**Kick-off: pipe inspection camera crawler**

Drainage contractors want a tethered, wheeled crawler that films sewers too large for a push rod and too small to walk. They run and repair it themselves from a van. Plan for 60 a year.

What it must do:
- Work in pipes from 450 mm bore, over joint steps of 10 mm. It goes down access shafts of 800 mm clear width, hung level on slings. Ready to run it weighs at most 25 kg.
- Reach 100 m at about 0.2 m/s, against 80 N of tether drag.
- Use our existing surface unit and tether: 54 V, limited to 10 A, 2.4 ohms there and back, CAN and balanced video, M16 x 1.5 six-way coupling. Allow for 48 V drives and 200 W in all.
- Look from straight ahead to 90 degrees aside in any direction. Scan once round a joint in 20 s, turn from ahead to the wall in 3 s, and never need unwinding. Large pipes need 900 lm of extra light.
- In 450 and 500 mm pipes, be able to steady itself on the crown, set by hand. If that snags, it must yield before the machine rears or stalls.
- Carry 2 kg in front, including a 512 Hz locating transmitter, 16 x 25 mm.
- Be IP68, tight under 1 bar, from -10 to 45 C.
- Survive a tether pull of 4.4 kN, a jammed wheel, a 400 N lift at its front end and a 100 N sideways knock in front of the camera window.
- Let camera, lamp and transmitter be changed on site without opening a sealed space.

We machine, cut sheet and weld in house. Regular suppliers cast, forge, mould, print, vulcanise, cut gears, heat-treat, anodise and populate boards.

**Design reasoning**

**What the pipe and the tether fix**

I reckon with 18 kg. At a grip of 0.6 the tyres hold 0.6 x 18 x 9.81 = 106 N, against 80 N of drag. Grip, not power, limits the pull, so every wheel must drive. At slip each side needs 53 N x 0.05 m = 2.7 N m. The hard case for the gearing is one jammed wheel that takes a side's whole peak torque, 21 N m.

A 450 mm pipe sets the section. On 100 mm tyres the pipe's centre lies 211 mm above the tyres' lowest line. The gear covers' lower edges, 75 mm out and 12 mm up, then clear the wall by 12 mm.

**Two motors that cannot lie across**

A motor for each wheel would mean six motors and six sets of leads. I use one 90 W gearmotor a side and steer by skidding. Each is 152 mm long and the bay is at most 86 mm wide at their height, so they lie lengthwise, side by side. A 2:1 bevel pair turns the drive onto the middle axle. With the 91:1 gearhead, 7270 rpm / 182 = 40 rpm, or 0.21 m/s.

From there the drive must reach axles 150 mm ahead and 199.5 mm behind. A chain stretches and needs a tensioner in each span. Three idlers to each span need none, and they fit pockets 11 mm deep in the hull's sides. The gears are module 1.5, 8 mm wide, in case-hardened 16MnCr5. A jammed wheel puts 21 / 0.01875 = 1120 N on a tooth, about 275 MPa at its root. Its flank sees roughly 1300 MPa of contact pressure, and that calls for hardened steel.

Each hub on an axle has two keys. Counted as 1.5, they see 2800 N / (1.5 x 2 x 10 mm) = 93 MPa on the axle gear; one key alone would see 140. Two 6902 bearings carry each 15 mm axle, and the tyre's crown stands only 13 mm outside the middle of the outer one.

**Keeping 1 bar in and the sewer out**

Hull and camera head are filled with dry air. Each axle has two 5 bar seals back to back with grease between: one lip holds the air, the other the water. The deck's seal encloses 98 x 410 mm, so 1 bar lifts it with 4.0 kN, or 250 N on each of 16 M4 screws.

Filled to 1 bar at -10 C, the air grows to 1.4 bar at 45 C. So each of the two filled spaces has a relief valve that opens at 1.5 bar, where each deck screw holds 377 N. Even from a 10 bar line only some 65 litres a minute pass the fill valve's 0.8 mm throttle, and the relief valve lets out 100. A pin in the fill valve lets the air out before a space is opened.

I mill the hull from solid 6061-T6. At 60 a year a casting would still need every bearing seat milled, and its pores could leak. The hull's seats for one gear train are cut in one set-up, which keeps the gears' centres true.

**A camera that turns behind a still window**

An outside pan-and-rotate head needs a moving seal at each axis. Behind a fixed dome both axes run dry and static O-rings do the work. The dome is 82 mm across and 3 mm thick, and both axes cross at its centre, so the lens looks through it squarely at every angle. It is moulded in polycarbonate between polished halves, because tool marks would show in every picture.

The rotate axis runs on two 6805 bearings, with a 12-way slip ring in its hollow spindle, so it never unwinds. An 11 rpm gearmotor through 20:56 gives over 23 degrees/s, and through 40:70 it pans at over 37. If the 0.7 kg or so that turns lay 10 mm off its axis, it would need 0.07 N m; the drive gives 0.26. A black shroud between lens and LEDs follows the dome at 1 mm and keeps their reflections out of the picture.

Air at 1 bar pushes the head out of its 88 mm bore with 610 N. A 6 mm pin in the clamp holds that at 22 MPa, and 1.5 bar at 32, even if the clamp is slack.

**A roller that reaches the crown and lets go**

Where the roller's rims touch, the crown is 432 mm above the tyres' lowest line in a 450 mm pipe and 484 mm in a 500 mm pipe. A fixed mast fits only one of these. A sprung arm would press all the time and add drag. I choose an arm held by friction and set by hand. Its roller's top stands anywhere from 386 to 488 mm.

Six disc springs, each pressed in by 0.2 mm, load two laminate washers with 355 N. At a friction of 0.28 and a 21 mm mean radius they hold 2 x 0.28 x 355 x 0.021 = 4.2 N m. That is 17 N at the roller for a hand, and the pivot nut is turned until the upright arm gives way at that. At 55 degrees a snag from ahead meets a 190 mm lever and slips the clamp at 22 N. The tyres slip at 106 N less the tether's drag, so at the full 80 N only 26 N are left. Springs pressed to 940 N would hold until 58 N and stall the machine; the softer hold steadies less. Even if the mass centre lay only 190 mm ahead of the rear axle, the machine would not rear below 177 x 190 / 394 = 85 N.

**The front end: lifted, knocked and loaded**

A 400 N lift puts 200 N on each 11 mm leg, 100 mm ahead of its upright part: 154 MPa, against about 205 at yield for 316 stainless steel. The cheeks are screwed at two heights to a cross beam on the hull. The sliding side rods only guide, so the welded frame's distortion does not bind.

The locating transmitter sits in a PVC block above the carrier's metal. A 7 mm rod below the dome reaches 6 mm ahead of it. At the dome's side it would cross the picture of the wall; down there the crawler's own front end hides the view already. A knock of 100 N at its tip gives 320 MPa in its 6 mm shank, so it is quenched and tempered 420, which yields at 500 MPa or more.

**How the rest is made**

Blocks and plates are milled, flat pieces cut by laser, round ones turned. The guard over the bevel gears has thin walls and snap-in combs for the leads, which suits sintered nylon. Tyres are vulcanised onto their rims. Motors, bearings, seals, bevel gears, slip ring, camera and connectors are bought.

**Leads and where they unplug**

A lanyard to the towing eye takes the tether's pull off its plug. Eye and socket are 38 mm apart, so the eye clears the coupled plug by 2.5 mm at any angle. The 4.4 kN pull bends the eye's 10 mm ring with up to 4400 N x 17.5 mm / 3.14 = 24.5 N m, or 250 MPa. A bought eye of 316 yields at 205, so this one is milled from duplex stainless steel 2205, which yields at 450. The groove above its M10 thread sees 92 MPa. Lamp and transmitter plug into sealed M12 sockets on the outside. The head's M12 plug lies inside the saddle, which shares the head's air, so drawing the head out opens that space. At rated pull 4.6 A drop 11 V in the tether and leave 43 V, or 198 W. Separate fused converters keep a crushed lamp lead from stopping the drives.

**Order of assembly and service**

Axles and their gears go in from the sides, then the motor plate from above and the idlers from the sides. Covers and wheels follow, then guard, board and deck. The camera head is wired on the bench, plugged in and clamped. To reach the motors, the front frame and the struts come off first, since they reach into the deck's sleeves and over its edge. With deck and guard off too, both motors lift out while covers and wheels stay on.

**Check against the brief**

- 450 mm bore: met; it needs 406 mm with the arm down.
- 10 mm steps: the belly clears the wall by 12 mm, so 2 mm are left over a step; the climb is to be tested.
- 800 mm shaft: met; 701 mm long with its plug, 235 mm wide.
- Hung level: met by estimate. The mass centre lies about 130 mm behind the front axle, and 110 mm with 2 kg in front. The lugs stand 77 and 209 mm behind that axle, so all four slings stay taut; front lugs at 110 mm would let the rear slings go slack. The lugs' middle is at 143 mm, so on 1 m slings the nose dips by 13 to 33 mm in a metre, or 1 to 2 degrees. Weighing must confirm it.
- 25 kg: met by estimate. A piece-by-piece sum comes nearer 21 kg than 18, so weigh the first one.
- 100 m, 80 N: 106 N at a grip of 0.6; slime may give less, and 80 N needs 0.45. To be tested; if the tyres slip, they need a softer rubber, or the crawler ballast within its 25 kg.
- Speed: met, 0.21 m/s against about 0.2.
- Supply: 4.6 A of 10 A. The 200 W limit is not shown, as 198 W is an estimate: measure it, and hold the drives to less current if it is exceeded. The M16 x 1.5 six-way coupling, CAN and balanced video are provided for, and to be tested with the surface unit. The drive bridges at full current are only calculated; test them.
- View: times met; endless rotation in 16 s against 20, 90 degrees of pan in 2.4 s against 3. A clear view in every direction is missed: looking straight down, the crawler's own front end and the guard rod hide the invert. Will the buyer accept the invert seen from ahead? The handle's bar also crosses the view, 17 degrees above straight ahead; it must fold down for filming unless the buyer accepts it.
- 900 lm: about 1000 expected, to be tested. In 45 C air the LEDs may reach 104 C against a limit of 110. Measure light and heat there; if either fails, the FR4 lamp board must become an aluminium-cored one.
- Crown guide: reach met at both nominal bores, by only 4 mm in a 500 mm pipe. Worn tyres or a wide bore can use that up; then bolt the upper bars one hole further out, which adds 13 mm. Yielding is missed with the arm set leading: a snag swings it upward and can wedge it, so on rough crowns set it trailing, where it folds down. Backing out it leads again, so the arm must also adjust inward, down to 488 - 432 = 56 mm shorter: set upright at the crown, it folds down either way. That would bring the cross piece onto the lower bars' ends, so bars and cross piece must be laid out anew. At the full 80 N of drag a trailing arm yields by calculation: the clamp slips at 22 N, and 26 N of grip are left. The yield force is to be tested.
- 2 kg and transmitter: carried; strength to be tested, and the transmitter's range too, as the aluminium tool plate runs 2 mm beside it. If the range is short, the plate must end below it.
- IP68, 1 bar, -10 to 45 C: to be tested. Fill from a 1 bar regulator, and test each filled space at the 1.5 bar of its relief valve.
- 4.4 kN pull: calculated above for the eye only, to be tested. The 3 mm lanyard and its grip on the tether must still be chosen to bear it.
- Jammed wheel, 400 N lift, 100 N knock: calculated above, to be tested. The knock is calculated for the rod, not for the bare dome, and the rod guards the dome from below only, so the bare dome is to be tested at 100 N too.
- Changes on site: met for lamp and transmitter, by outside plugs. Missed for the camera: its change opens the head's air space, which must then be refilled with dry air and tested. The barrel needs a sealed rear cover with socket, fill valve and relief valve, and the rear housing's vent and four screw holes must be closed toward the saddle. The saddle must grow rearward, as the 6 mm behind the rotate motor cannot take a 28 mm plug.

All wheel screws have right-hand threads, so threadlocker must hold those on one side.

Release waits for these, none of them in the model that follows:

- Closed head.
- Arm that also adjusts inward.
- The buyer's answer on the invert and the handle.
- The choice of lanyard and grip for 4.4 kN.

design.py (build123d, millimetres) builds the pieces and their assembly, and ends with product, the parts list, where each made piece names the folder of its shop programs. Its other words: bodies: what moves as one, the first standing still; joins: how the copies of a body hold; joints: a tree, each at 0 in the pose drawn; stops: copies that meet at the end of a range; couples: gears, screws, belts and cables; rolls: how it runs on the floor; cables: drawn only; order: each copy with the way it comes from, and how far; show: about six seconds of the product at work; along: threaded on before the wire is fixed; carries: the load of its use; yearly: how many are made in a year; spec: the ratings, loads, sizes and flows of such a product; drives: what moves each axis; tools: tool points with their payload. Part 1 of 5:

FILE: design.py
"""Six-wheel tethered sewer crawler with dome camera. z is up, the nose points to -y, the lamp is on +x (the crawler's left)."""

import math
from functools import cache

from build123d import *


X, Y, Z = Vector(1, 0, 0), Vector(0, 1, 0), Vector(0, 0, 1)
SIDES = (1, -1)  # left, right

# ---- threads, screws and seals
PITCH = {2: 0.4, 2.5: 0.45, 3: 0.5, 4: 0.7, 5: 0.8, 6: 1, 8: 1.25, 10: 1.5}  # ISO coarse
FINE = 1.5  # pitch of glands, socket, rings and the pivot nut
CLEARANCE = {2: 2.4, 2.5: 2.9, 3: 3.4, 4: 4.5, 5: 5.5, 6: 6.6}  # ISO 273 medium
CAP_HEAD = {2: 3.8, 2.5: 4.5, 3: 5.5, 4: 7, 5: 8.5, 6: 10}  # ISO 4762
HEX_KEY = {2: 1.5, 2.5: 2, 3: 2.5, 4: 3, 5: 4, 6: 5}
COUNTERBORE = {3: 6, 4: 8, 5: 10, 6: 11}
SINK = 2.24  # ISO 10642 head, in thread diameters
LEAD = 0.5  # lead-in chamfer of seats and spigots
TIGHT = 0.02  # bearing seats (N7) and the holes of pressed pins are so much under size
CORD, LAMP_CORD, GROOVE_W, GROOVE_D = 2, 1.5, 2.7, 1.6  # O-rings are squeezed by 20 %
KEYS = {12: (4, 2.5, 7.8), 15: (5, 3, 9.8)}  # DIN 6885 by shaft: width, depth in the shaft, reach of the hub's keyway
KEYWAY_R = 1.5  # the keys have square ends, so that their whole length bears
GLAND_D, SMALL_GLAND_D, VALVE_D, DOWEL_D = 12, 8, 8, 4
DOWEL_SLOT_L, DOWEL_SLOT_PLAY, DOWEL_LEAD = {3: 3.6, 4: 6}, 0.04, 0.3  # of two dowels, one enters a slot and only clocks the piece
LEAD_SOCKET_H, LEAD_PLUG_H = 12, 28  # M12 round connectors (IEC 61076-2-101), from the wall to the end of socket and plug

# ---- wheels
WHEEL_R = AXLE_Z = 50
TYRE_IN, TYRE_CROWN, TYRE_OUT, TYRE_SIDE_R = 64.5, 77, 92, 33
TREADS, TREAD_W, TREAD_D = 24, 3, 3
RIM_R, RIM_NOSE_R, RIM_STEP, RIM_HOLLOW_R, RIM_WEB, RIM_HOLE_R, RIM_HOLE_D = 27, 22, 87, 25, 80, 16, 8
DISC_R, DISC_T, DISC_SCREW_R, DISC_DRAIN_R = 24.5, 3, 18, 9

# ---- gear trains
MODULE, AXLE_TEETH, LARGE_TEETH, GEAR_W, BACKLASH = 1.5, 25, 36, 8, 0.12
CROWN_TEETH, PINION_TEETH, BEVEL_W = 40, 20, 10
TRAIN_TEETH = [AXLE_TEETH] * 5 + [LARGE_TEETH] * 3 + [AXLE_TEETH]  # front axle, 3 idlers, middle axle, 3 idlers, rear axle
TRAIN_Y = [sum(MODULE * (a + b) / 2 for a, b in zip(TRAIN_TEETH[:k], TRAIN_TEETH[1:])) for k in range(9)]
AXLE_Y, SMALL_Y, LARGE_Y = TRAIN_Y[::4], TRAIN_Y[1:4], TRAIN_Y[5:8]
AXLE_D, COLLAR_D, COLLAR_T, GEAR_HUB_R, HUB_LAND = 15, 19, 1, 13, 0.5
SHIM_T, END_FLOAT = 0.5, 0.1  # each axle's shim is chosen to leave this float
IDLER_BORE, IDLER_BUSH_D, IDLER_HUB_D, IDLER_PLAY = 8, 12, 17, 0.2
IDLER_PIN_D = IDLER_BORE - 0.04  # e7: the bush closes to H7 when it is pressed in, and runs with 0.025 to 0.055 of play
PIN_SEAT_D, PIN_START, PIN_END, PIN_END_PLAY = 6, 43, 60, 0.5  # the pins are pressed into the hull up to their shoulders, and borne by the cover at their other end
AXLE_BEARING = (15, 28, 7, 19.2)  # 6902: bore, outside, width, inner ring
PINION_BEARING = (12, 24, 6, 15.8)  # 6901
SEAL_D, SEAL_W, SEAL_STOP, SEAL_STOP_D = 24, 5, 78, 19  # two seals back to back, grease between them: one lip holds the air in, the other the water out
CROWN_FRONT, CROWN_BACK, DRIVE_AXLE_END, CLIP_GROOVE_D = 27, 38.9, 24, 14.3
CROWN_KEY_X, GEAR_KEY_X, WHEEL_KEY_X, KEY_L, GEAR_KEY_L = 33.2, 54, 86, 12, 10  # two keys to a hub bear the 21 N m of a jammed wheel at under 100 MPa
MOTOR_X, MOTOR_PLATE_Y, MOTOR_PLATE_T, MOTOR_SCREW_R, MOTOR_SINK, MOTOR_PILOT_D = 21.5, 183, 12, 17.5, 4.5, 28
MOTOR_Y = MOTOR_PLATE_Y + MOTOR_PLATE_T
GEARHEAD_D, GEARHEAD_L, MOTOR_D, MOTOR_L, ENCODER_D, ENCODER_L = 42, 70, 35, 71, 32, 11
MOTOR_SHAFT_D, MOTOR_SHAFT_L, PINION_KEY = 12, 25, 18.5
PINION_HUB_D, PINION_NOSE_D, PINION_FRONT, PINION_BACK = 15, 18, 20.1, MOTOR_PLATE_Y - AXLE_Y[1]  # from the cones' apex
PLATE_TOP, PLATE_SINK, PLATE_FOOT_X, PLATE_FOOT_Y, PLATE_FOOT_T, PLATE_SCREW_X, PLATE_SCREW_Y = 70, 13, 12, 154, 6, 7, 160

# ---- the guard over the bevel gears, with two combs that the leads snap into
SHIELD_FRONT, SHIELD_REAR, SHIELD_ROOF, SHIELD_T, SHIELD_PLAY, SHIELD_SCREW_X = 115.5, 194, 82.5, 2, 0.5, 43
COMB_Y, COMB_T, COMB_Z, COMB_TOP, COMB_THROAT = (138, 180), 3, 93, 97, 0.8  # the throat is given in lead diameters
COMB_SLOTS = {"right motor": (-24, 4), "link": (-12, 4), "tether": (0, 4), "sonde back": (12, 3), "left motor": (24, 4), "sonde": (33.5, 3)}  # place, lead

# ---- hull, gear covers and deck
HULL_X, HULL_FRONT, HULL_REAR, HULL_BOTTOM, HULL_TOP = 59, -44, 382, 12, 88
NOSE_CHAMFER = 20  # it lets the front tyres meet a displaced joint first
BAY_X, BAY_WIDE_X, BAY_FRONT, BAY_REAR, BAY_FLOOR, BAY_R = 39.5, 43, -30, 374, 15, 8.5
MOUTH_X, MOUTH_FRONT, MOUTH_Z = 46, BAY_FRONT, 81
BAY_WIDE_Y = ((24, 126), (174, 326))
SILL_X, SILL_Z, SILL_LIP, NOSE_STEP_Y, DUMP_Y = 24, 24, 6, 8, -8  # the motor plate stands on the sill, the dump resistor on the step in the nose
GEAR_FLOOR, PIN_BOSS_X, GEAR_ROOM, WAIST_R = 48, 57, 1, 9
INNER_SEAT = GEAR_FLOOR - AXLE_BEARING[2]
OUTER_BEARING = HULL_X + COLLAR_T + SHIM_T + END_FLOAT
OUTER_SEAT = OUTER_BEARING + AXLE_BEARING[2]
BOARD_Z, BOARD_POST_X, BOARD_POST_Y, BOARD_T = 68, 33, (-22, 94), 1.6
TOW_Z, TOW_STEP_X, TOW_STEP_Y, TOW_STEP_Z, SOCKET_Z, SOCKET_D = 36, 10, 356, 44, 74, 16  # the eye turns all round under the coupled plug
COVER_THIN, COVER_THICK, BOSS_D, BOSS_X, WELL_R = 63, 75, 36, 79, 53
COVER_SCREW_Y, COVER_SCREW_Z = (-16, 20, 75, 122, 168, 223, 277, 331, 366), 32
COVER_SPARE_Y = 255  # blind threads for accessories, closed by screws
DECK_FLANGE, DECK_TOP, DECK_FRONT, DECK_CORNER, DECK_REAR, DECK_REAR_X = 94, 114, 34, 310, 350, 25
DECK_ROOM_X, DECK_ROOF, DECK_WALL = 47, 110.5, 6
DECK_SCREW_X, DECK_LOW_Y, DECK_HIGH_Y, DECK_SINK = 53.5, (-37, 8, 340, 376), (158, 212, 287), 8
DECK_NOSE_X, DECK_NOSE_Y = 16, -39.5  # two screws hold the front edge on its seal
LINK_SOCKET_Y, VALVE_X, NOSE_SOCKET_X, NOSE_SOCKET_Z = 362, -24, 4, 103

# ---- side rails and rods
RAIL_X, RAIL_FRONT, RAIL_REAR, RAIL_BOTTOM, RAIL_TOP = 85, 38, 303, 102, 110
RAIL_Z, RAIL_SCREW_Y, RAIL_SINK = (RAIL_BOTTOM + RAIL_TOP) / 2, (77, 123, 222, 268), 7
BUTTON_Y, BUTTON_D, BUTTON_T = 46, 20, 5
LUG_Y, LUG_X, LUG_R, LUG_EYE_D, LUG_T, LUG_EDGE, LUG_SCREW_X, LUG_SCREW_Y = (77, 209), 97, 13, 12, 5, 1.2, 79, 6  # the front lugs' screws stand astride a rail screw
ROD_X, ROD_D, ROD_FRONT, ROD_REAR = 70, 10, -66, 108
SLEEVE_D, SLEEVE_FRONT, SLEEVE_REAR, SLEEVE_BORE_L, SLEEVE_SCREW_Y = 14, 58, 280, 76, (145, 250)
ROD_Z, ROD_COLLAR_D, ROD_COLLAR_L = RAIL_TOP + SLEEVE_D / 2, 19, 10
ROD_PLAY, ROD_GROOVE_D, ROD_GROOVE_W = 1, 8.5, 5  # the rods only guide the frame, and the play takes up its welds' pull

# ---- front frame
CHEEK_T, CHEEK_FRONT, CHEEK_BOTTOM, CHEEK_TOP, CHEEK_REAR, CHEEK_HEEL, CHEEK_KNEE = 6, -133, 25, 118, -47, -59, 85
CHEEK_HOLE, CHEEK_HOLE_D, CHEEK_HOLE_EDGE, TOP_KNOB, LOW_KNOB = (-97, 72), 52, 1, (-62, 103), (-68, 43)
KNOB_D, KNOB_T, KNOB_STEM_D, KNOB_H, KNOB_RECESS_D, KNOB_SINK = 24, 6, 12, 17, 12.5, 3
LEG_D, LEG_BOTTOM, KNEE_Z, KNEE_R, LEG_LEAN, LEG_TOP = 11, 26, 143, 16, 49, 34
LEG_X, LEG_Y = HULL_X + CHEEK_T / 2, CHEEK_FRONT - LEG_D / 2
HANDLE_D, HANDLE_WALL, HANDLE_R, HANDLE_FROM, HANDLE_TO, HANDLE_KNOB = 16, 2.5, 22, 9, 133, 106  # along the leaning leg
LEG_SOCKET_D, LEG_SOCKET_L = 11.2, 26
BEAM_FRONT, BEAM_Z, BEAM_H, BEAM_SCREW_X, BEAM_LEAD = -76, 43, 20, 18, 2
UPRIGHT_X, UPRIGHT_FRONT, UPRIGHT_TOP, UPRIGHT_SCREW_Z, UPRIGHT_SINK = 47, -70, 110, 68, 9  # the beam's ends rise behind the cheeks
CARRIER_X, CARRIER_FRONT, CARRIER_BOTTOM, CARRIER_BASE, CARRIER_TOP, CARRIER_SINK = 32, -92, 33, 68, 125, 6
POST_X, POST_FRONT = (-26, 5), -107
STRUT_T, STRUT_TOE, STRUT_TIP, STRUT_WINDOW, STRUT_WINDOW_D, STRUT_SCREW_Y, STRUT_SCREW_Z = 6, (-113, 54), (-25, 142), (-12, 114), 22, -84, (41, 60)
STRUT_STEP_Y, STRUT_STEP_L, STRUT_SPARE_Y, STRUT_SPARE_Z = -74, 7, (-14, 0, 14), 129  # threads for accessories; a screw stands in the middle one
POST_SCREW = (-96, 41)
TOOL_T, TOOL_FRONT, TOOL_BOTTOM, TOOL_TOP, TOOL_SCREWS = 6, -141, 36, 167, ((-100, 88), (-100, 104), (-113, 114))
TOOL_SPARE_Y, TOOL_SPARE_Z, TOOL_SPARE_D = -136, (47, 86, 113), 5
BLOCK_FRONT, BLOCK_BOTTOM, BLOCK_TOP, BLOCK_FACE_SCREW = -136, 43, 144, (-6, 57)
SONDE_X, SONDE_Z, SONDE_D, SONDE_L = -16, 133, 16, 25  # it lies along the pipe, above the carrier's metal
SPLICE_AT, SPLICE_D, SONDE_LEAD_Z, SONDE_LEAD_D = (-14, -125), 10, 84, 6
STRAP_T, STRAP_W, STRAP_FROM, STRAP_TO, STRAP_DROP, STRAP_Z = 3, 12, -126, -100, 21, (136, 72)
POTTING_LID, POTTING_LID_SIZE, POTTING_SCREW = (-126, 104), (14, 28, 4), 10
GUARD_Y, GUARD_Z, GUARD_T, GUARD_SCREW_Y, GUARD_SCREW_Z = (-113, -84), (72, 107), 14, -88, (80, 99)

# ---- saddle, clamp and hood
HEAD_Z, SADDLE_R, SADDLE_BORE, CLAMP_BORE = 179, 57, 88, 90
CLAMP_FRONT, SADDLE_FRONT, SADDLE_REAR, SADDLE_WALL, CLAMP_GAP = 30, 58, 137, 6, 0.5
CLAMP_SCREW_X, CLAMP_SCREW_Y, CLAMP_SEAT, FACE_SCREW_X, FACE_SCREW_Z, FACE_SINK = 50.5, (37, 51), 190, 48, (122, 146), 6
CLAMP_LIFT, CLAMP_DOWEL_Z, CLAMP_DOWEL_DEPTH, CLAMP_PIN_Y, CLAMP_PIN_D = 0.3, 134, 7, 52, 6  # the base hangs on its dowels, clear of the deck; the pin clocks the head and holds it against its air
LEDGE_X, LEDGE_Z, BUTTRESS_X, BUTTRESS_Z, BUTTRESS_Y, SADDLE_BLEND = 60, 157, 62.5, 159, 104, 6.5
CLAMP_LEDGE_X, CLAMP_LEDGE_Z = 58.5, 172
SPARE_HOLE_Y, SPARE_HOLE_D, SPARE_HOLE_Z = (80, 98), (6, 8), 180
FOOT_Y, FOOT_SCREW, FOOT_RING_D, FOOT_DOWEL, FOOT_POCKET = 98, 18, 66, 22, (35, 18)
TOP_X, PAD_Z, STEP_Z = 34, 227, 212
HOOD_R, HOOD_REAR, HOOD_CHAMFER, HOOD_SCREW_Y, HOOD_SCREW_Z = 76, 160, 7, (80, 135), 234
HOOD_SMALL_SCREW_Y, HOOD_VENT, HOOD_VENT_D = 68, (18, 238), 2.5
SIDE_T, SIDE_TOP, SIDE_REAR, SIDE_NOTCH, SIDE_SCREW_Y, SIDE_SCREW_Z = 5, 246, 150, (113, 222), (68, 86, 104), 217

# ---- camera head; these sizes lie along y
BARREL_R, RING_FRONT, BARREL_FRONT, RING_THREAD, RING_BORE = 54, -21, -17, 102, 84
DOME_Y, DOME_R, DOME_WALL, DOME_DRAFT, DOME_FLANGE_R, DOME_FLANGE, DOME_SEAT = -42, 41, 3, 0.6, 47, -7, -3
GATE_FLAT = 0.8  # a flat on the rim of the dome's flange keeps the gate's stub off the barrel
DOME_RING_D, BARREL_ROOM_R, BULKHEAD_FRONT, BARREL_REAR, BARREL_GROOVE, VENT_R, VENT_D = 83, 39, 47, 68, 61, 30, 16
BARREL_RING_D = 84  # a stock O-ring, stretched by 1 % in the barrel's groove
SPANNER_SLOT_Y, SPANNER_SLOT, GUARD_ROD_R, GUARD_ROD_D, GUARD_ROD_L = 7, (14, 4, 2), 46, 7, 68
GUARD_SHANK_D, GUARD_SHANK_L = 6, 13
HOOK_SLOT_ANGLES, HOOK_SLOT_W, HOOK_SLOT_D = (135, 180), 8, 3  # in the dome ring's rim, for a DIN 1810 A hook spanner
SPINDLE_BEARING = (25, 37, 7, 28.8)  # 6805
PAN_BEARING = (12, 21, 5, 14.9)  # 6801
FINE_MODULE, FINE_BACKLASH, ROTATE_TEETH, ROTATE_PINION_TEETH, PAN_TEETH, PAN_PINION_TEETH = 0.8, 0.08, 56, 20, 70, 40
ROTATE_CENTRES = FINE_MODULE * (ROTATE_TEETH + ROTATE_PINION_TEETH) / 2
PAN_CENTRES = FINE_MODULE * (PAN_TEETH + PAN_PINION_TEETH) / 2
FINE_GEAR_W, ROTATE_GEAR_L, ROTATE_SET, SPINDLE_END, STANDOFF_L, STANDOFF_R, MOTOR_DISC_R, MOTOR_DISC_T = 3, 8.2, 73.8, 79.6, 12, 33, 41, 3
MOTOR_DISC_Y = BARREL_REAR + STANDOFF_L
MINI_D, MINI_L, MINI_SHAFT_D, MINI_SHAFT_L, MINI_SCREW_R, MINI_PILOT_D, MINI_HUB_D = 16, 42, 3, 13, 6, 7, 11
SLIP_D, SLIP_L, SLIP_FLANGE_D, SLIP_STUB_D, SLIP_SCREW_R, SLIP_GRIP, SLIP_SLEEVE = 12.4, 20, 24, 5, 9.5, (59, 64), (4.8, 16)  # a soft sleeve turns the slip ring's rotor
# The slip ring is plugged in on the bench and goes in with the yoke: its flange passes bearings, gear and motor disc, and a slotted plate then slides under it
STATOR_PLATE, STATOR_PLATE_T, STATOR_PLATE_SCREW = (-22, -13, 5, 13), 3, (-17.5, 8)
MOTOR_DISC_BACK = MOTOR_DISC_Y + MOTOR_DISC_T
SLIP_FACE = MOTOR_DISC_BACK + STATOR_PLATE_T
COUPLING_X, COUPLING_SOCKET, COUPLING_PLUG = 24, (16, 14, 7), (14, 9, 5)  # the stator's lead; width, length, height
INDEX_R, INDEX_GAP, INDEX_L, MAGNET_D, MAGNET_T = 19, 1.5, 20, 3, 2  # a Hall switch meets a magnet in the rotate gear when the camera is upright
YOKE_FRONT, YOKE_REAR, YOKE_X, YOKE_Z, YOKE_SCREW, YOKE_PILOT_D, SHELF_TOP, SHELF_T = 20, 30, 16, 22.5, 12, 20, -8.5, 3
FORK_T, FORK_R, FORK_SCREW_X, FORK_DOWEL_X, FORK_DOWEL_D, LEAD_BUSH_D, LEAD_BUSH_L, YOKE_RECESS = 6, 13, 5, 10, 3, 16, 8, 3.1
FORK_POST_Y, FORK_POST_D, FORK_POST_H = (-22, -13), 4.5, 1  # they carry the yoke board
SPINDLE_BORE, TRUNNION_BORE = 14, 9  # the leads pass with their plugs on
BALL_R, BALL_TOP, BALL_BOTTOM, BALL_FACE, BALL_PILOT_D = 35, 21.5, -18, 29, 17
PAN_SCREW_R, PAN_SCREW_ANGLE = 22, 41  # their heads meet the lower fork arm at 93 degrees, where the pan axis finds its zero
CAMERA_D, CAMERA_L, CAMERA_BORE_L, LENS_D, CAMERA_SET_Y, WIRE_WAY_Z, WIRE_WAY_D = 24, 40, 49, 14, -12, 12.5, 10
LIGHT_RING_R, LIGHT_RING_SCREW_X, RING_LED_R = 18, 15.2, 15.5
LENS_H, SHROUD_R, SHROUD_MOUTH_R, SHROUD_GAP = 3.5, 13, 7.5, 1  # the shroud's rim follows the dome, and is wider than the dome is thick

# ---- rear housing
BOX_REAR, BOX_BOTTOM, BOX_TOP, BOX_EDGE_R, LID_T, LID_POST_H = 262, 157, 246, 5, 4, 5
BOX_ROOM_X, BOX_DEEP_X, BOX_ROOM_Y, BOX_WEB_Y, BOX_WEB_Z, BOX_DEEP_Z = 23, 21, (147, 254), (170, 202), 189, (224, 243)
BOX_JOINT_Z, BOX_JOINT_SCREW, BOX_JOINT_RING_D, BOX_JOINT_HOLE, BOX_VENT_R, BOX_VENT_D = 186, 12, 44, 20, 16, 4
LID_SCREW_X, LID_SCREW_Y, LID_POST_X, LID_POST_Y = 30.3, (143, 180, 220, 257), 16, (158, 243)
TAIL_D, TAIL_Z, TAIL_L, TAIL_THREAD, TAIL_BORE, TAIL_RING_D = 34, 228, 76, 24, 16, 26
LAMP_SOCKET_Y, LAMP_SOCKET_Z, RELIEF_Y = 238, 167, 200

# ---- arms and roller; u runs along the arm, v across it toward the nose
PIVOT_Y, PIVOT_Z, ARM_ANGLE, ARM_LOW, ARM_HIGH, STOP_R, STOP_D, STOP_SUNK = 186, 205, 55, 40, 145, 40, 10, 10
PIVOT_D, PIVOT_BUSH_D, PIVOT_BUSH_L, PIVOT_FLANGE, PIVOT_HEAD_T, PIVOT_THREAD, PIVOT_END = 20, 26, 20, (32, 3), 5, 80, 97
PIVOT_BORE, PIVOT_BORE_END, PIVOT_RECESS_D, PIVOT_RECESS, PIVOT_CENTRE_D = 14, 66, 13, 1, 4
WASHER_R, WASHER_T, WASHER_SCREW_R, HUB_DOWEL_R = 25, 6, 21.5, 14
BAR_T, HUB_R, LOWER_W, LOWER_L, LIP_H, LIP_FROM, UPPER_W, UPPER_FROM = 8, 26, 32, 122, 5, 32, 24, 33
LOWER_X = TOP_X + WASHER_T
UPPER_X = LOWER_X + BAR_T
ARM_HOLE_U = [42 + 13 * k for k in range(11)]
LOWER_TAPS, BRIDGE_PIN, BRIDGE_TAPS = (3, 4, 5), (8,), (9, 10)  # which of these holes
ROLLER_U, ROLLER_V = 244, 18
BRIDGE_U, BRIDGE_BACK, BRIDGE_WEB, BRIDGE_MOUTH, BRIDGE_PIN_D = (139, 181), -10, -3, 39, 6
SPOOL_X, SPOOL_R, SPOOL_RIM, WAIST, COVE_R = 45, 38, 4, 14, 22
SPOOL_BEARING = (10, 19, 5, 12.9)  # 6800
SPOOL_JOURNAL_D, SPOOL_FLOAT = SPOOL_BEARING[0] - 0.02, 0.3  # f7: each inner ring slides so far either way as the acetal grows and shrinks
CUP_R, CUP_NECK_R, CUP_BASE, CUP_FLOOR, CUP_END, CUP_BORE, CUP_LID_T, CUP_SCREW_R = 26.5, 18, 57, 60, 80, 41, 4, 23.5
CUP_PLUG_X, CUP_PLUG_ANGLES = 68, (30, 47)  # grease goes in at one, and the air out at the other
CUP_MARK_X, CUP_MARK_ANGLE, CUP_MARK_D = 60, 10, 2.5  # a blind hole marks the side of its dowel
DISC_SPRINGS, DISC_SPRING_T, DISC_FITTED, THRUST_D, THRUST_T, NUT_X = 6, 1, 2.1, 28, 4, 85.5  # 2.3 high when free

# ---- lamp; these sizes run back from its face
LAMP_X, LAMP_Y, LAMP_Z, LAMP_R, BEZEL_L, LAMP_RIBBED, LAMP_L, LAMP_TAIL_R = 97.5, 263, 143, 27, 16, 57, 74, 18
APERTURE, GLASS_D, GLASS_FROM, GLASS_TO, LAMP_THREAD, LAMP_ROOM_D, LAMP_FLOOR, LAMP_RING_D = 42, 46, 2, 6, 50, 38, 19, 41
LAMP_RIBS, LAMP_RIB_W, LAMP_RIB_D, LAMP_GLAND, LAMP_SCREW_R = [35 + 5.5 * k for k in range(4)], 2.5, 3, 66, 14.5
LAMP_BORE, LED_R, LED_ANGLES, OPTIC_D, OPTIC_H = 15, 10, (30, 150, 270), 35, 11
LAMP_POST_Y, LAMP_POST_D, LAMP_POST_BOTTOM, LAMP_FLAT = 292, 24, 92, 24.5

# ---- boards: outlines and connector places, in each board's own plane
MAIN_BOARD_SIZE = (-38, -28, 38, 114)
MAIN_PLUGS = {"tether": (0, 107), "left motor": (24, 107), "right motor": (-24, 107), "link": (0, 70), "sonde": (33.5, 70), "dump": (-27, 24)}
HEAD_BOARD_SIZE = (-21.5, 152, 21.5, 249)
HEAD_PLUGS = {"link": (-14, 227), "lamp": (4, 242), "slip ring": (0, 158), "rotate": (0, 166)}
PLUG_H = 8
YOKE_BOARD_SIZE, YOKE_BOARD_T = (-13, -33, 13, -7), 1
YOKE_PLUGS = {"rotor": (12, 11, -15.5, 90), "pan motor": (6, -11, -15.5, 270), "camera": (7, -3, -32, 0), "light ring": (2, 5.5, -32, 0)}  # ways, the socket's mouth, its turn; no two are alike
SH_PITCH, SH_SOCKET, SH_PLUG, PLUG_OUT = 1, (2, 4.25, 2.9), (0.8, 5, 2), 2  # JST SH, side entry: width over that of the ways, length, height


# ======================================================================== places
def seat(x, y, z, way=Z, across=None):
    """A place on a face: its z points out of the face along way."""
    return Plane((x, y, z), x_dir=across, z_dir=way).location


def raised(places, by):
    return [place * Pos(0, 0, by) for place in places]


def turned_over(places):
    return [place * Rot(180, 0, 0) for place in places]


def polar(radius, angle):
    return radius * math.cos(math.radians(angle)), radius * math.sin(math.radians(angle))


def bolt_circle(radius, count, z, start=0, way=Z):
    return [seat(*polar(radius, start + 360 * k / count), z, way) for k in range(count)]


def each(frames, places):
    return [frame * place for frame in frames for place in places]


def side_plane(x):
    return Plane.YZ.offset(x)


def front_plane(y):
    return Plane.XZ.offset(-y)


def shaft_line(side, y, z=AXLE_Z, across=Y):
    """The frame of a shaft across the crawler: its z runs outward from the centre plane."""
    return seat(0, y, z, side * X, across)


AXLES = [shaft_line(s, y, across=-Y if y == AXLE_Y[2] else Y) for s in SIDES for y in AXLE_Y]
DRIVE_AXLES, END_AXLES = AXLES[1::3], [AXLES[k] for k in (0, 2, 3, 5)]
KEY_PAIR = [Location(), Rot(0, 0, 180)]
SMALL_IDLERS = [shaft_line(s, y) for s in SIDES for y in SMALL_Y]
LARGE_IDLERS = [shaft_line(s, y) * Rot(0, 0, 180 / LARGE_TEETH * (k != 1)) for s in SIDES for k, y in enumerate(LARGE_Y)]
PINIONS = [seat(s * MOTOR_X, AXLE_Y[1], AXLE_Z, Y, s * X) for s in SIDES]
MOTORS = [seat(s * MOTOR_X, MOTOR_Y, AXLE_Z, -Y, s * X) for s in SIDES]
MOTOR_HOLES = each(MOTORS, bolt_circle(MOTOR_SCREW_R, 4, MOTOR_PLATE_T, 45))
PLATE_HOLES = [seat(s * PLATE_SCREW_X, PLATE_SCREW_Y, SILL_Z) for s in SIDES] + [seat(0, MOTOR_PLATE_Y + MOTOR_PLATE_T / 2, SILL_Z)]
DUMP, DUMP_HOLES = Pos(0, DUMP_Y, SILL_Z), [Pos(k * 19.85, k * 10.7, 0) for k in SIDES]  # the holes of an HS50 resistor
RIM_HOLES = bolt_circle(RIM_HOLE_R, 4, TYRE_OUT)
DISC_HOLES = bolt_circle(DISC_SCREW_R, 4, TYRE_OUT, 45)
DRAIN_HOLES = bolt_circle(DISC_DRAIN_R, 6, TYRE_OUT + DISC_T, 30)
COVERS = [Pos(0, 0, AXLE_Z), Location((0, 0, AXLE_Z), (0, 180, 0))]
IN_WELL = [y for y in COVER_SCREW_Y if min(math.hypot(y - a, COVER_SCREW_Z) for a in AXLE_Y) < WELL_R]
WELL_HOLES = [seat(HULL_X, y, k * COVER_SCREW_Z, X) for y in IN_WELL for k in SIDES]
PANEL_HOLES = [seat(HULL_X, y, k * COVER_SCREW_Z, X) for y in COVER_SCREW_Y if y not in IN_WELL for k in SIDES]
COVER_SPARE_HOLES = [seat(COVER_THICK, COVER_SPARE_Y, k * COVER_SCREW_Z, X) for k in SIDES]
SHIELD_HOLES = [seat(s * SHIELD_SCREW_X, AXLE_Y[1], MOUTH_Z) for s in SIDES]
SHIELD_TOP = SHIELD_ROOF + SHIELD_T
DECK_LOW_HOLES = [seat(s * DECK_SCREW_X, y, HULL_TOP) for s in SIDES for y in DECK_LOW_Y] + [seat(s * DECK_NOSE_X, DECK_NOSE_Y, HULL_TOP) for s in SIDES]
DECK_HIGH_HOLES = [seat(s * DECK_SCREW_X, y, HULL_TOP) for s in SIDES for y in DECK_HIGH_Y]
MAIN_BOARD_HOLES = [seat(s * BOARD_POST_X, y, BOARD_Z) for s in SIDES for y in BOARD_POST_Y]
SOCKET, TOW_EYE = seat(0, HULL_REAR, SOCKET_Z, Y), seat(0, HULL_REAR, TOW_Z, Y, X)
LINK_SOCKET, NOSE_SOCKET = seat(0, LINK_SOCKET_Y, DECK_FLANGE, Z, X), seat(NOSE_SOCKET_X, DECK_FRONT, NOSE_SOCKET_Z, -Y, X)
DECK_VALVE, DECK_RELIEF = (seat(k * VALVE_X, LINK_SOCKET_Y, DECK_FLANGE) for k in SIDES)
FOOT_HOLES = [seat(s * FOOT_SCREW, FOOT_Y + k * FOOT_SCREW, DECK_TOP, -Z) for s in SIDES for k in SIDES]
FOOT_DOWELS = [seat(0, FOOT_Y + k * FOOT_DOWEL, DECK_TOP) for k in SIDES]
RAIL_HOLES = [seat(s * HULL_X, y, RAIL_Z, s * X) for s in SIDES for y in RAIL_SCREW_Y]
BUTTONS = [seat(s * RAIL_X, BUTTON_Y, RAIL_Z, s * X) for s in SIDES]
LUGS = [seat(s * LUG_X, y, RAIL_BOTTOM, -Z, s * X) for s in SIDES for y in LUG_Y]
LUG_HOLES = [Pos(LUG_SCREW_X - LUG_X, k * LUG_SCREW_Y, 0) for k in SIDES]
SLEEVES = [seat(s * ROD_X, SLEEVE_FRONT, ROD_Z, Y, Z) for s in SIDES]
SLEEVE_HOLES = [seat(s * ROD_X, y, RAIL_BOTTOM, -Z) for s in SIDES for y in SLEEVE_SCREW_Y]
BEAM_HOLES = [seat(s * BEAM_SCREW_X, HULL_FRONT, BEAM_Z, -Y) for s in SIDES]
UPRIGHT_HOLES = [seat(s * (UPRIGHT_X + HULL_X) / 2, HULL_FRONT, UPRIGHT_SCREW_Z, -Y) for s in SIDES]
STRUT_HOLES = [seat(s * CARRIER_X, STRUT_SCREW_Y, z, s * X) for s in SIDES for z in STRUT_SCREW_Z]
STRUT_SPARE_HOLES = [seat(STRUT_T, y, STRUT_SPARE_Z, X) for y in STRUT_SPARE_Y]
STRUT_SPARE_SCREWS = [seat(s * (CARRIER_X + STRUT_T), STRUT_SPARE_Y[1], STRUT_SPARE_Z, s * X) for s in SIDES]
POST_HOLE = seat(POST_X[1], *POST_SCREW, X)
TOOL_HOLES = [seat(POST_X[0], y, z, -X) for y, z in TOOL_SCREWS]
TOOL_SPARE_HOLES = [seat(POST_X[0], TOOL_SPARE_Y, z, X) for z in TOOL_SPARE_Z]
STRAP_FRONT_HOLES = [seat(POST_X[1], STRAP_FROM, z, X, Vector(0, STRAP_TO - STRAP_FROM, -STRAP_DROP)) for z in STRAP_Z]
STRAP_REAR_HOLES = [seat(POST_X[1], STRAP_TO, z - STRAP_DROP, X) for z in STRAP_Z]
POTTING_HOLES = [seat(POST_X[1], POTTING_LID[0], POTTING_LID[1] + k * POTTING_SCREW, X) for k in SIDES]
GUARD_HOLES = [seat(POST_X[1], GUARD_SCREW_Y, z, X) for z in GUARD_SCREW_Z]
HANDLE = Plane((0, LEG_Y, KNEE_Z), x_dir=-X, z_dir=(0, *polar(1, LEG_LEAN))).location
HANDLE_HOLES = [seat(s * LEG_X, HANDLE_KNOB, HANDLE_D / 2) for s in SIDES]
HANDLE_ENDS = [seat(s * LEG_X, HANDLE_FROM, 0, -Y) for s in SIDES]
TOP_KNOBS, LOW_KNOBS = ([seat(s * (HULL_X + CHEEK_T), *at, s * X) for s in SIDES] for at in (TOP_KNOB, LOW_KNOB))
FACE_HOLES = [seat(s * FACE_SCREW_X, SADDLE_FRONT, z, -Y) for s in SIDES for z in FACE_SCREW_Z]
CLAMP_HOLES = [seat(s * CLAMP_SCREW_X, y, HEAD_Z - CLAMP_GAP) for s in SIDES for y in CLAMP_SCREW_Y]
CLAMP_DOWELS = [seat(s * FACE_SCREW_X, SADDLE_FRONT, CLAMP_DOWEL_Z, -Y) for s in SIDES]
CLAMP_PIN = seat(0, CLAMP_PIN_Y, HEAD_Z + CLAMP_BORE / 2, -Z)
SIDE_HOLES = [seat(s * TOP_X, y, SIDE_SCREW_Z, s * X) for s in SIDES for y in SIDE_SCREW_Y]
SPARE_HOLES = {d: [seat(s * SADDLE_R, y, SPARE_HOLE_Z, s * X) for s in SIDES] for y, d in zip(SPARE_HOLE_Y, SPARE_HOLE_D)}
HOOD_HOLES = [seat(s * TOP_X, y, HOOD_SCREW_Z, s * X) for s in SIDES for y in HOOD_SCREW_Y]
HOOD_SMALL_HOLES = [seat(s * TOP_X, HOOD_SMALL_SCREW_Y, HOOD_SCREW_Z, s * X) for s in SIDES]
HOOD_VENT_HOLE = seat(HOOD_VENT[0], SADDLE_FRONT, HOOD_VENT[1], -Y)
BOX_JOINT = seat(0, SADDLE_REAR, BOX_JOINT_Z, -Y, X)
BOX_HOLES = [BOX_JOINT * Pos(s * BOX_JOINT_SCREW, k * BOX_JOINT_SCREW, 0) for s in SIDES for k in SIDES]
BOX_DOWELS = [BOX_JOINT * Pos(s * 1.3 * BOX_JOINT_SCREW, 0, 0) for s in SIDES]
BOX_VENT = seat(0, SADDLE_REAR, BOX_JOINT_Z + BOX_VENT_R, -Y)
LID_HOLES = [seat(s * LID_SCREW_X, y, BOX_BOTTOM, -Z) for s in SIDES for y in LID_SCREW_Y]
HEAD_BOARD_HOLES = [seat(s * LID_POST_X, y, BOX_BOTTOM + LID_POST_H) for s in SIDES for y in LID_POST_Y]
LAMP_SOCKET, BOX_VALVE = (seat(s * TOP_X, LAMP_SOCKET_Y, LAMP_SOCKET_Z, s * X) for s in SIDES)
BOX_RELIEF = seat(-TOP_X, RELIEF_Y, LAMP_SOCKET_Z, -X)
TAIL = seat(0, BOX_REAR, TAIL_Z, Y)
HEAD = seat(0, 0, HEAD_Z, Y, X)  # turned pieces of the head: z runs rearward, y downward
HEAD_UPRIGHT = Pos(0, 0, HEAD_Z)
BALL = Pos(0, DOME_Y, HEAD_Z)
STANDOFF_HOLES = bolt_circle(STANDOFF_R, 3, BARREL_REAR, 30)
DISC_DOWELS = [seat(*polar(STANDOFF_R, angle), BARREL_REAR) for angle in (210, 330)]
DISC_DOWEL_HOLES = raised(DISC_DOWELS, STANDOFF_L + MOTOR_DISC_T)
BARREL_PIN_HOLE = seat(0, -CLAMP_BORE / 2, CLAMP_PIN_Y, -Y)
MAGNET_SEAT = seat(0, -INDEX_R, BARREL_REAR + 0.5 + FINE_GEAR_W)
INDEX_HOLE = seat(0, -INDEX_R, MOTOR_DISC_BACK)
ROTATE_MOTOR = seat(0, ROTATE_CENTRES, MOTOR_DISC_BACK, -Z, X)
PAN_MOTOR = seat(0, DOME_Y + PAN_CENTRES, SHELF_TOP, -Z, X)
MINI_HOLES = bolt_circle(MINI_SCREW_R, 2, 0)
SLIP_HOLES = bolt_circle(SLIP_SCREW_R, 2, SLIP_FACE, 90)
STATOR_PLATE_HOLES = [seat(STATOR_PLATE_SCREW[0], k * STATOR_PLATE_SCREW[1], MOTOR_DISC_BACK) for k in SIDES]
COUPLING = Pos(COUPLING_X, 0, MOTOR_DISC_BACK) * Rot(0, 0, 180)
YOKE_HOLES = [seat(s * YOKE_SCREW, YOKE_REAR, k * YOKE_SCREW, Y) for s in SIDES for k in SIDES]
FORKS = [seat(0, 0, k * YOKE_Z, k * Z, k * X) for k in SIDES]
FORK_HOLES, FORK_DOWELS = ([Pos(s * x, (YOKE_FRONT + YOKE_REAR) / 2, 0) for s in SIDES] for x in (FORK_SCREW_X, FORK_DOWEL_X))
FORK_POSTS = [Pos(0, y, FORK_T + FORK_POST_H) for y in FORK_POST_Y]
YOKE_BOARD = HEAD_UPRIGHT * FORKS[0] * Pos(0, 0, FORK_T + FORK_POST_H)
YOKE_SOCKETS = {name: YOKE_BOARD * Pos(x, y, YOKE_BOARD_T) * Rot(0, 0, angle) for name, (_, x, y, angle) in YOKE_PLUGS.items()}
BALL_FRONT = seat(0, -BALL_FACE, 0, -Y, X)
LIGHT_RING_HOLES = bolt_circle(LIGHT_RING_SCREW_X, 2, 0)
PAN_HOLES = [seat(*polar(PAN_SCREW_R, s * PAN_SCREW_ANGLE - 90), BALL_BOTTOM, -Z) for s in SIDES]
ARM_WAY = Vector(0, *polar(1, 180 - ARM_ANGLE))
ARMS = [shaft_line(s, PIVOT_Y, PIVOT_Z, ARM_WAY) for s in SIDES]  # x is u; on the left, y is v
WASHER_HOLES = bolt_circle(WASHER_SCREW_R, 6, LOWER_X, 25)
HUB_DOWEL = Pos(HUB_DOWEL_R, 0, UPPER_X)
STOP_LEAD = math.degrees(math.asin((LOWER_W + STOP_D) / 2 / STOP_R))
STOPS = [shaft_line(s, PIVOT_Y - dy, PIVOT_Z + dz) * Pos(0, 0, TOP_X) for s in SIDES for dy, dz in (polar(STOP_R, ARM_LOW - STOP_LEAD), polar(STOP_R, ARM_HIGH + STOP_LEAD))]
ROLLER = ARMS[0] * Pos(ROLLER_U, ROLLER_V, 0)
BOTH_ENDS = [Location(), Rot(180, 0, 0)]
ROLLER_ENDS = each([ROLLER], BOTH_ENDS)
CUP_HOLES = bolt_circle(CUP_SCREW_R, 6, CUP_END)
CUP_PLUGS = [seat(*polar(CUP_R, angle), CUP_PLUG_X, Vector(*polar(1, angle))) for angle in CUP_PLUG_ANGLES]
CUP_MARK = seat(*polar(CUP_R, CUP_MARK_ANGLE), CUP_MARK_X, Vector(*polar(1, CUP_MARK_ANGLE)))
LAMP = seat(LAMP_X, LAMP_Y, LAMP_Z, Y, X)  # z runs rearward, y downward
LAMP_BOARD_HOLES = bolt_circle(LAMP_SCREW_R, 3, 0, 90)
LAMP_BOARD = seat(0, 0, LAMP_FLOOR, -Z, X)
LAMP_GLAND_SEAT = seat(0, 2 - LAMP_TAIL_R, LAMP_GLAND, -Y)
LAMP_FOOT = seat(0, LAMP_FLAT, LAMP_POST_Y - LAMP_Y, Y, X)
LAMP_POST = Pos(LAMP_X, LAMP_POST_Y, LAMP_POST_BOTTOM)
LAMP_POST_HOLES = [seat(LUG_SCREW_X, LAMP_POST_Y + k * LUG_SCREW_Y, RAIL_BOTTOM, -Z) for k in SIDES]


# ======================================================================== sketches and hole features
def outline(plane, points):
    """A sketch through points. A third number breaks that corner: a chamfer, or a radius if it is negative."""
    area = sum(a[0] * b[1] - a[1] * b[0] for a, b in zip(points, points[1:] + points[:1]))
    with BuildSketch(plane) as sketch:
        Polygon(*[p[:2] for p in points[:: 1 if area > 0 else -1]], align=None)
        for u, v, size in (p for p in points if len(p) == 3 and p[2]):
            corner = sketch.vertices().sort_by_distance((u, v, 0))[0]
            chamfer(corner, size) if size > 0 else fillet(corner, -size)
    return sketch.sketch


def oblong(plane, u0, v0, u1, v1, radius=0):
    return outline(plane, [(u, v, -radius) for u, v in ((u0, v0), (u1, v0), (u1, v1), (u0, v1))])


def both_halves(points):
    return points + [(-p[0], *p[1:]) for p in points[::-1]]


def circle(plane, at, diameter):
    with BuildSketch(plane) as sketch:
        with Locations(at):
            Circle(diameter / 2)
    return sketch.sketch


def turn(points):
    """Revolves a half section of (radius, z) about z."""
    revolve(outline(Plane.XZ, points), Axis.Z)


def bore(places, points):
    """Cuts a round hole of the half section (radius, depth) at each place."""
    section = outline(Plane.XZ, [(0, -points[0][1]), *[(r, -depth) for r, depth in points], *[(0, -points[-1][1])] * bool(points[-1][0])])
    cutter = Solid.revolve(section.face(), 360, Axis.Z)
    with Locations(*places):
        add(cutter, mode=Mode.SUBTRACT)


def drill(places, d, depth, lead=0, blind=False):
    mouth = [(d / 2 + lead, 0), (d / 2, lead)] if lead else [(d / 2, 0)]
    bore(places, [*mouth, (d / 2, depth), *[(0, depth + 0.18 * d)] * blind])


def tap(places, d, depth, pitch=None):
    """A blind thread; the core hole runs on for two pitches and ends in the drill's point."""
    pitch = pitch or PITCH[d]
    core, end = d - pitch, depth + 2 * pitch
    bore(places, [(d / 2, 0), (d / 2, depth), (core / 2, depth), (core / 2, end), (0, end + 0.18 * core)])


def countersink(places, d, depth):
    bore(places, [(SINK * d / 2, 0), (CLEARANCE[d] / 2, (SINK * d - CLEARANCE[d]) / 2), (CLEARANCE[d] / 2, depth)])


def counterbore(places, d, depth, sunk):
    bore(places, [(COUNTERBORE[d] / 2, 0), (COUNTERBORE[d] / 2, sunk), (CLEARANCE[d] / 2, sunk), (CLEARANCE[d] / 2, depth)])


def dowel_slot(place, other, depth, lead=0, d=DOWEL_D):
    """Cuts a slot for the dowel at a place; it points at the other dowel."""
    mouth = Plane(place.position, x_dir=other.position - place.position, z_dir=-Plane(place).z_dir)
    long, wide = DOWEL_SLOT_L[d], d + DOWEL_SLOT_PLAY
    with BuildSketch(mouth) as slot:
        SlotOverall(long, wide)
    extrude(slot.sketch, depth, mode=Mode.SUBTRACT)
    if lead:
        with BuildSketch(mouth) as rim:
            SlotOverall(long + 2 * lead, wide + 2 * lead)
        extrude(rim.sketch, 2 * lead, taper=45, mode=Mode.SUBTRACT)


def ring_groove(place, ring_bore, cord=CORD):
    mean, half = (ring_bore + cord) / 2, GROOVE_W * cord / CORD / 2
    groove = Solid.revolve(oblong(Plane.XZ, mean - half, -GROOVE_D * cord / CORD, mean + half, 0).face(), 360, Axis.Z)
    add(place * groove, mode=Mode.SUBTRACT)


def cord_groove(shape):
    """Cuts the groove for an O-ring along the edge of shape(extra), into the face that this sketch lies on."""
    extrude(shape(GROOVE_W / 2) - shape(-GROOVE_W / 2), -GROOVE_D, mode=Mode.SUBTRACT)


def cord_ring(shape):
    face = shape(0).face()
    path = Pos(face.normal_at() * (CORD / 2 - GROOVE_D)) * face.outer_wire()
    with BuildPart() as ring:
        sweep(circle(Plane(path @ 0, z_dir=path % 0), (0, 0), CORD), path)
    return ring.part


def hub_keyways(z0, z1, d=AXLE_D, pair=True):
    wide, _, reach = KEYS[d]
    extrude(oblong(Plane.XY.offset(z0), -reach if pair else 0, -wide / 2, reach, wide / 2), z1 - z0, mode=Mode.SUBTRACT)


def key_seat(z, d=AXLE_D):
    return seat(d / 2 - KEYS[d][1], 0, z, X, Z)


def key_seats(z):
    return each(KEY_PAIR, [key_seat(z)])


def shaft_keyways(places, length, d=AXLE_D):
    long, half = length / 2 + KEYWAY_R, KEYS[d][0] / 2
    for place in places:
        extrude(oblong(Plane(place), -long, -half, long, half, KEYWAY_R), d / 2, mode=Mode.SUBTRACT)


def half_tooth(module, teeth, radius, backlash):
    """Half the angle that a 20 degree involute tooth takes at a radius, in degrees."""
    pitch_r = module * teeth / 2
    involute = lambda angle: math.tan(angle) - angle
    pressure = math.acos(min(pitch_r * math.cos(math.radians(20)) / radius, 1))
    return math.degrees((math.pi * module / 2 - backlash) / 2 / pitch_r + involute(math.radians(20)) - involute(pressure))

def spur_teeth(z, module, teeth, backlash):
    """The outline of a spur gear, with a tooth on +x."""
    pitch_r = module * teeth / 2
    root, tip = pitch_r - 1.25 * module, pitch_r + module
    foot = max(pitch_r * math.cos(math.radians(20)), root)
    flank = lambda r, middle, way: polar(r, middle + way * half_tooth(module, teeth, r, backlash))
    with BuildSketch(Plane.XY.offset(z)) as sketch:
        edges = []
        for middle in (360 * k / teeth for k in range(teeth)):
            for way in SIDES:
                edges.append(Edge.make_three_point_arc(*(flank(r, middle, way) for r in (foot, (foot + tip) / 2, tip))))
                if foot > root:
                    edges.append(Edge.make_line(flank(root, middle, way), flank(foot, middle, way)))
            edges.append(Edge.make_three_point_arc(flank(tip, middle, -1), polar(tip, middle), flank(tip, middle, 1)))
            edges.append(Edge.make_three_point_arc(flank(root, middle, 1), polar(root, middle + 180 / teeth), flank(root, middle + 360 / teeth, -1)))
        add(Face(Wire(edges)))
    return sketch.sketch


def hexagon(z, across_flats):
    with BuildSketch(Plane.XY.offset(z)) as sketch:
        RegularPolygon(across_flats / 2, 6, major_radius=False)
    return sketch.sketch


def hex_body(z, across_flats, height):
    """A hexagon whose corners are turned off at both ends."""
    r, edge = 0.58 * across_flats, 0.07 * across_flats
    turn([(0, z), (r, z, edge), (r, z + height, edge), (0, z + height)])
    extrude(hexagon(z, across_flats), height, mode=Mode.INTERSECT)


# ======================================================================== hull and wheel drives
def gear_pocket(side, extra):
    """The room of one gear train, on that side of the hull."""
    with BuildSketch(Plane((side * HULL_X, 0, AXLE_Z), x_dir=Y, z_dir=side * X)) as sketch:
        for y, teeth in zip(TRAIN_Y, TRAIN_TEETH):
            with Locations((y, 0)):
                Circle(MODULE * (teeth + 2) / 2 + GEAR_ROOM + extra)
        fillet([v for v in sketch.vertices() if abs(v.Y) > 1], WAIST_R - extra)
    return sketch.sketch


def cover_seal_line(side=1):
    return lambda extra: gear_pocket(side, 3 + extra)


def deck_seal_line(extra):
    gap = 3 + extra
    return oblong(Plane.XY.offset(HULL_TOP), -MOUTH_X - gap, MOUTH_FRONT - gap, MOUTH_X + gap, BAY_REAR + gap, BAY_R + gap)


def bay_outline(z):
    """The bay at the height z. It is narrow at the axles and wide between them, and leaves the board's posts, the towing boss and the step in the nose standing."""
    r, inner, (front, rear), posts = -BAY_R, BOARD_POST_X - 5, BOARD_POST_Y, z < BOARD_Z
    wall = [(BAY_X, NOSE_STEP_Y, r)] if z < SILL_Z else [(inner - 10, BAY_FRONT, r), (BAY_X, front + 13, r)] if posts else [(BAY_X, BAY_FRONT, r)]
    for start, stop in BAY_WIDE_Y:
        post = [(BAY_WIDE_X, rear - 18, r), (inner, rear - 3, -5), (inner, rear + 3, -5), (BAY_WIDE_X, rear + 18, r)] * (posts and start < rear)
        wall += [(BAY_X, start - 5, r), (BAY_WIDE_X, start + 2, r), *post, (BAY_WIDE_X, stop - 2, r), (BAY_X, stop + 5, r)]
    boss = [(TOW_STEP_X, BAY_REAR, r), (TOW_STEP_X, TOW_STEP_Y, -3)] * (z < TOW_STEP_Z)
    return outline(Plane.XY.offset(z), both_halves(wall + [(BAY_X, BAY_REAR, r)] + boss))


@cache
def make_hull():
    with BuildPart() as hull:
        extrude(outline(Plane.YZ, [(HULL_FRONT, HULL_BOTTOM, NOSE_CHAMFER), (HULL_REAR, HULL_BOTTOM), (HULL_REAR, HULL_TOP), (HULL_FRONT, HULL_TOP)]), HULL_X, both=True)
        # the bay is milled in five steps: mouth, board posts, towing boss, sill, floor
        extrude(oblong(Plane.XY.offset(MOUTH_Z), -MOUTH_X, MOUTH_FRONT, MOUTH_X, BAY_REAR, BAY_R), HULL_TOP - MOUTH_Z, mode=Mode.SUBTRACT)
        floors = (MOUTH_Z, BOARD_Z, TOW_STEP_Z, SILL_Z, BAY_FLOOR)
        for top, floor in zip(floors, floors[1:]):
            extrude(bay_outline(floor), top - floor, mode=Mode.SUBTRACT)
        lip = MOTOR_PLATE_Y - SILL_LIP
        extrude(outline(Plane.XY.offset(BAY_FLOOR), both_halves([(PLATE_FOOT_X, PLATE_FOOT_Y), (PLATE_FOOT_X, lip, -BAY_R), (SILL_X, lip), (SILL_X, MOTOR_Y)])), SILL_Z - BAY_FLOOR)
        for side in SIDES:  # the motor plate butts on these lips, which set both bevel meshes
            extrude(oblong(Plane.XY.offset(SILL_Z), side * (PLATE_FOOT_X + 2), lip, side * SILL_X, MOTOR_PLATE_Y), SILL_LIP)
        cord_groove(deck_seal_line)
        for side in SIDES:
            extrude(gear_pocket(side, 0), GEAR_FLOOR - HULL_X, mode=Mode.SUBTRACT)
            cord_groove(cover_seal_line(side))
        outside, width = AXLE_BEARING[1] - TIGHT, AXLE_BEARING[2]  # seats of the 6902 bearings
        bore(raised(AXLES, GEAR_FLOOR), [(outside / 2 + LEAD, 0), (outside / 2, LEAD), (outside / 2, width), (SEAL_D / 2, width), (SEAL_D / 2, GEAR_FLOOR - BAY_X + 4)])
        drill(raised(SMALL_IDLERS + LARGE_IDLERS, GEAR_FLOOR), PIN_SEAT_D, GEAR_FLOOR - BAY_X + 1, LEAD)
        tap(PLATE_HOLES, 4, 8.1)
        tap(each([DUMP], DUMP_HOLES), 3, 7)
        tap(each(COVERS, WELL_HOLES + PANEL_HOLES), 4, 10)
        tap(DECK_LOW_HOLES + DECK_HIGH_HOLES, 4, 8)
        tap(MAIN_BOARD_HOLES + SHIELD_HOLES, 3, 7.5)
        tap(BEAM_HOLES, 6, 10)
        tap(UPRIGHT_HOLES, 4, 10)
        tap([TOW_EYE], 10, 19)
        drill([SOCKET], SOCKET_D, HULL_REAR - BAY_REAR)
    return hull.part


@cache
def make_gear_cover():
    half = (HULL_TOP - HULL_BOTTOM) / 2
    axles = [shaft_line(1, y, 0) for y in AXLE_Y]
    with BuildPart() as cover:
        corners = [(HULL_FRONT, -half, NOSE_CHAMFER), (HULL_REAR, -half), (HULL_REAR, half), (HULL_FRONT, half, NOSE_CHAMFER)]  # turned over, it serves the other side
        extrude(outline(side_plane(HULL_X), corners), COVER_THIN - HULL_X)
        with BuildSketch(side_plane(COVER_THIN)):  # the panels between the wheels
            with Locations((AXLE_Y[2] / 2, 0)):
                Rectangle(AXLE_Y[2], 2 * half)
            with Locations(*[(y, 0) for y in AXLE_Y]):
                Circle(WELL_R, mode=Mode.SUBTRACT)
                Circle(BOSS_D / 2)
        extrude(amount=COVER_THICK - COVER_THIN)
        for y in AXLE_Y:
            extrude(circle(side_plane(COVER_THICK), (y, 0), BOSS_D), BOSS_X - COVER_THICK)
        with BuildSketch(side_plane(HULL_X)):  # grease pockets behind the panels
            add(oblong(Plane.XY, LARGE_Y[0] + 11, -18.5, LARGE_Y[2] - 11, 18.5, 5.5))
            for y, teeth in ((SMALL_Y[1], AXLE_TEETH), (LARGE_Y[1], LARGE_TEETH)):
                with Locations((y, 0)):
                    Circle((MODULE * (teeth + 2) - 1) / 2)
                    Circle(IDLER_HUB_D / 2, mode=Mode.SUBTRACT)
        extrude(amount=COVER_THICK - HULL_X - 2.5, mode=Mode.SUBTRACT)
        outside, deep, stop = (AXLE_BEARING[1] - TIGHT) / 2, OUTER_SEAT - HULL_X, SEAL_STOP - HULL_X  # the seals go in from inside, so the hull's air presses them on their stop
        seals = [(SEAL_D / 2 + 0.4, deep), (SEAL_D / 2, deep + 0.4), (SEAL_D / 2, stop), (SEAL_STOP_D / 2, stop), (SEAL_STOP_D / 2, BOSS_X - HULL_X)]
        bore(turned_over(raised(axles, HULL_X)), [(outside + LEAD, 0), (outside, LEAD), (outside, deep), *seals])
        for y in SMALL_Y + LARGE_Y:  # these bosses bear the idler pins, which dowel the cover; at least 2.5 mm of wall stay behind each
            extrude(circle(side_plane(PIN_BOSS_X), (y, 0), IDLER_HUB_D), HULL_X - PIN_BOSS_X)
            drill([seat(PIN_BOSS_X, y, 0, -X)], IDLER_BORE, PIN_END + PIN_END_PLAY - PIN_BOSS_X, 0.3)
        countersink(raised(WELL_HOLES, COVER_THIN - HULL_X), 4, COVER_THIN - HULL_X)
        countersink(raised(PANEL_HOLES, COVER_THICK - HULL_X), 4, COVER_THICK - HULL_X)
        tap(COVER_SPARE_HOLES, 4, 9.5)
        drill(COVER_SPARE_HOLES, 4, 3, (SINK - 1) * 2)
    return cover.part


@cache
def make_deck():
    with BuildPart() as deck:
        extrude(oblong(Plane.XY.offset(HULL_TOP), -HULL_X, HULL_FRONT, HULL_X, HULL_REAR), DECK_FLANGE - HULL_TOP)
        extrude(outline(Plane.XY.offset(DECK_FLANGE), both_halves([(HULL_X, DECK_FRONT), (HULL_X, DECK_CORNER, -20), (DECK_REAR_X, DECK_REAR, -20)])), DECK_TOP - DECK_FLANGE)
        room = [(DECK_ROOM_X, DECK_FRONT + DECK_WALL, -BAY_R), (DECK_ROOM_X, DECK_CORNER + 5, -20), (DECK_REAR_X - 2, DECK_REAR - DECK_WALL, -20)]
        extrude(outline(Plane.XY.offset(HULL_TOP), both_halves(room)), DECK_ROOF - HULL_TOP, mode=Mode.SUBTRACT)
        extrude(oblong(Plane.XY.offset(HULL_TOP), -MOUTH_X, MOUTH_FRONT, MOUTH_X, DECK_FRONT - 2, BAY_R), 3.5, mode=Mode.SUBTRACT)  # room over the board
        drill(raised(DECK_LOW_HOLES, DECK_FLANGE - HULL_TOP), CLEARANCE[4], DECK_FLANGE - HULL_TOP)
        counterbore(raised(DECK_HIGH_HOLES, DECK_TOP - HULL_TOP), 4, DECK_TOP - HULL_TOP, DECK_SINK)
        ring_groove(Pos(0, FOOT_Y, DECK_TOP), FOOT_RING_D)
        drill(turned_over(FOOT_HOLES), CLEARANCE[5], DECK_TOP - DECK_ROOF)
        drill(FOOT_DOWELS[1:], DOWEL_D, DECK_TOP - DECK_ROOF, DOWEL_LEAD)
        dowel_slot(*FOOT_DOWELS, DECK_TOP - DECK_ROOF, DOWEL_LEAD)
        drill([LINK_SOCKET, NOSE_SOCKET], GLAND_D, DECK_WALL)
        drill([DECK_VALVE, DECK_RELIEF], VALVE_D, DECK_FLANGE - HULL_TOP)
        tap(RAIL_HOLES, 3, 7)
    return deck.part
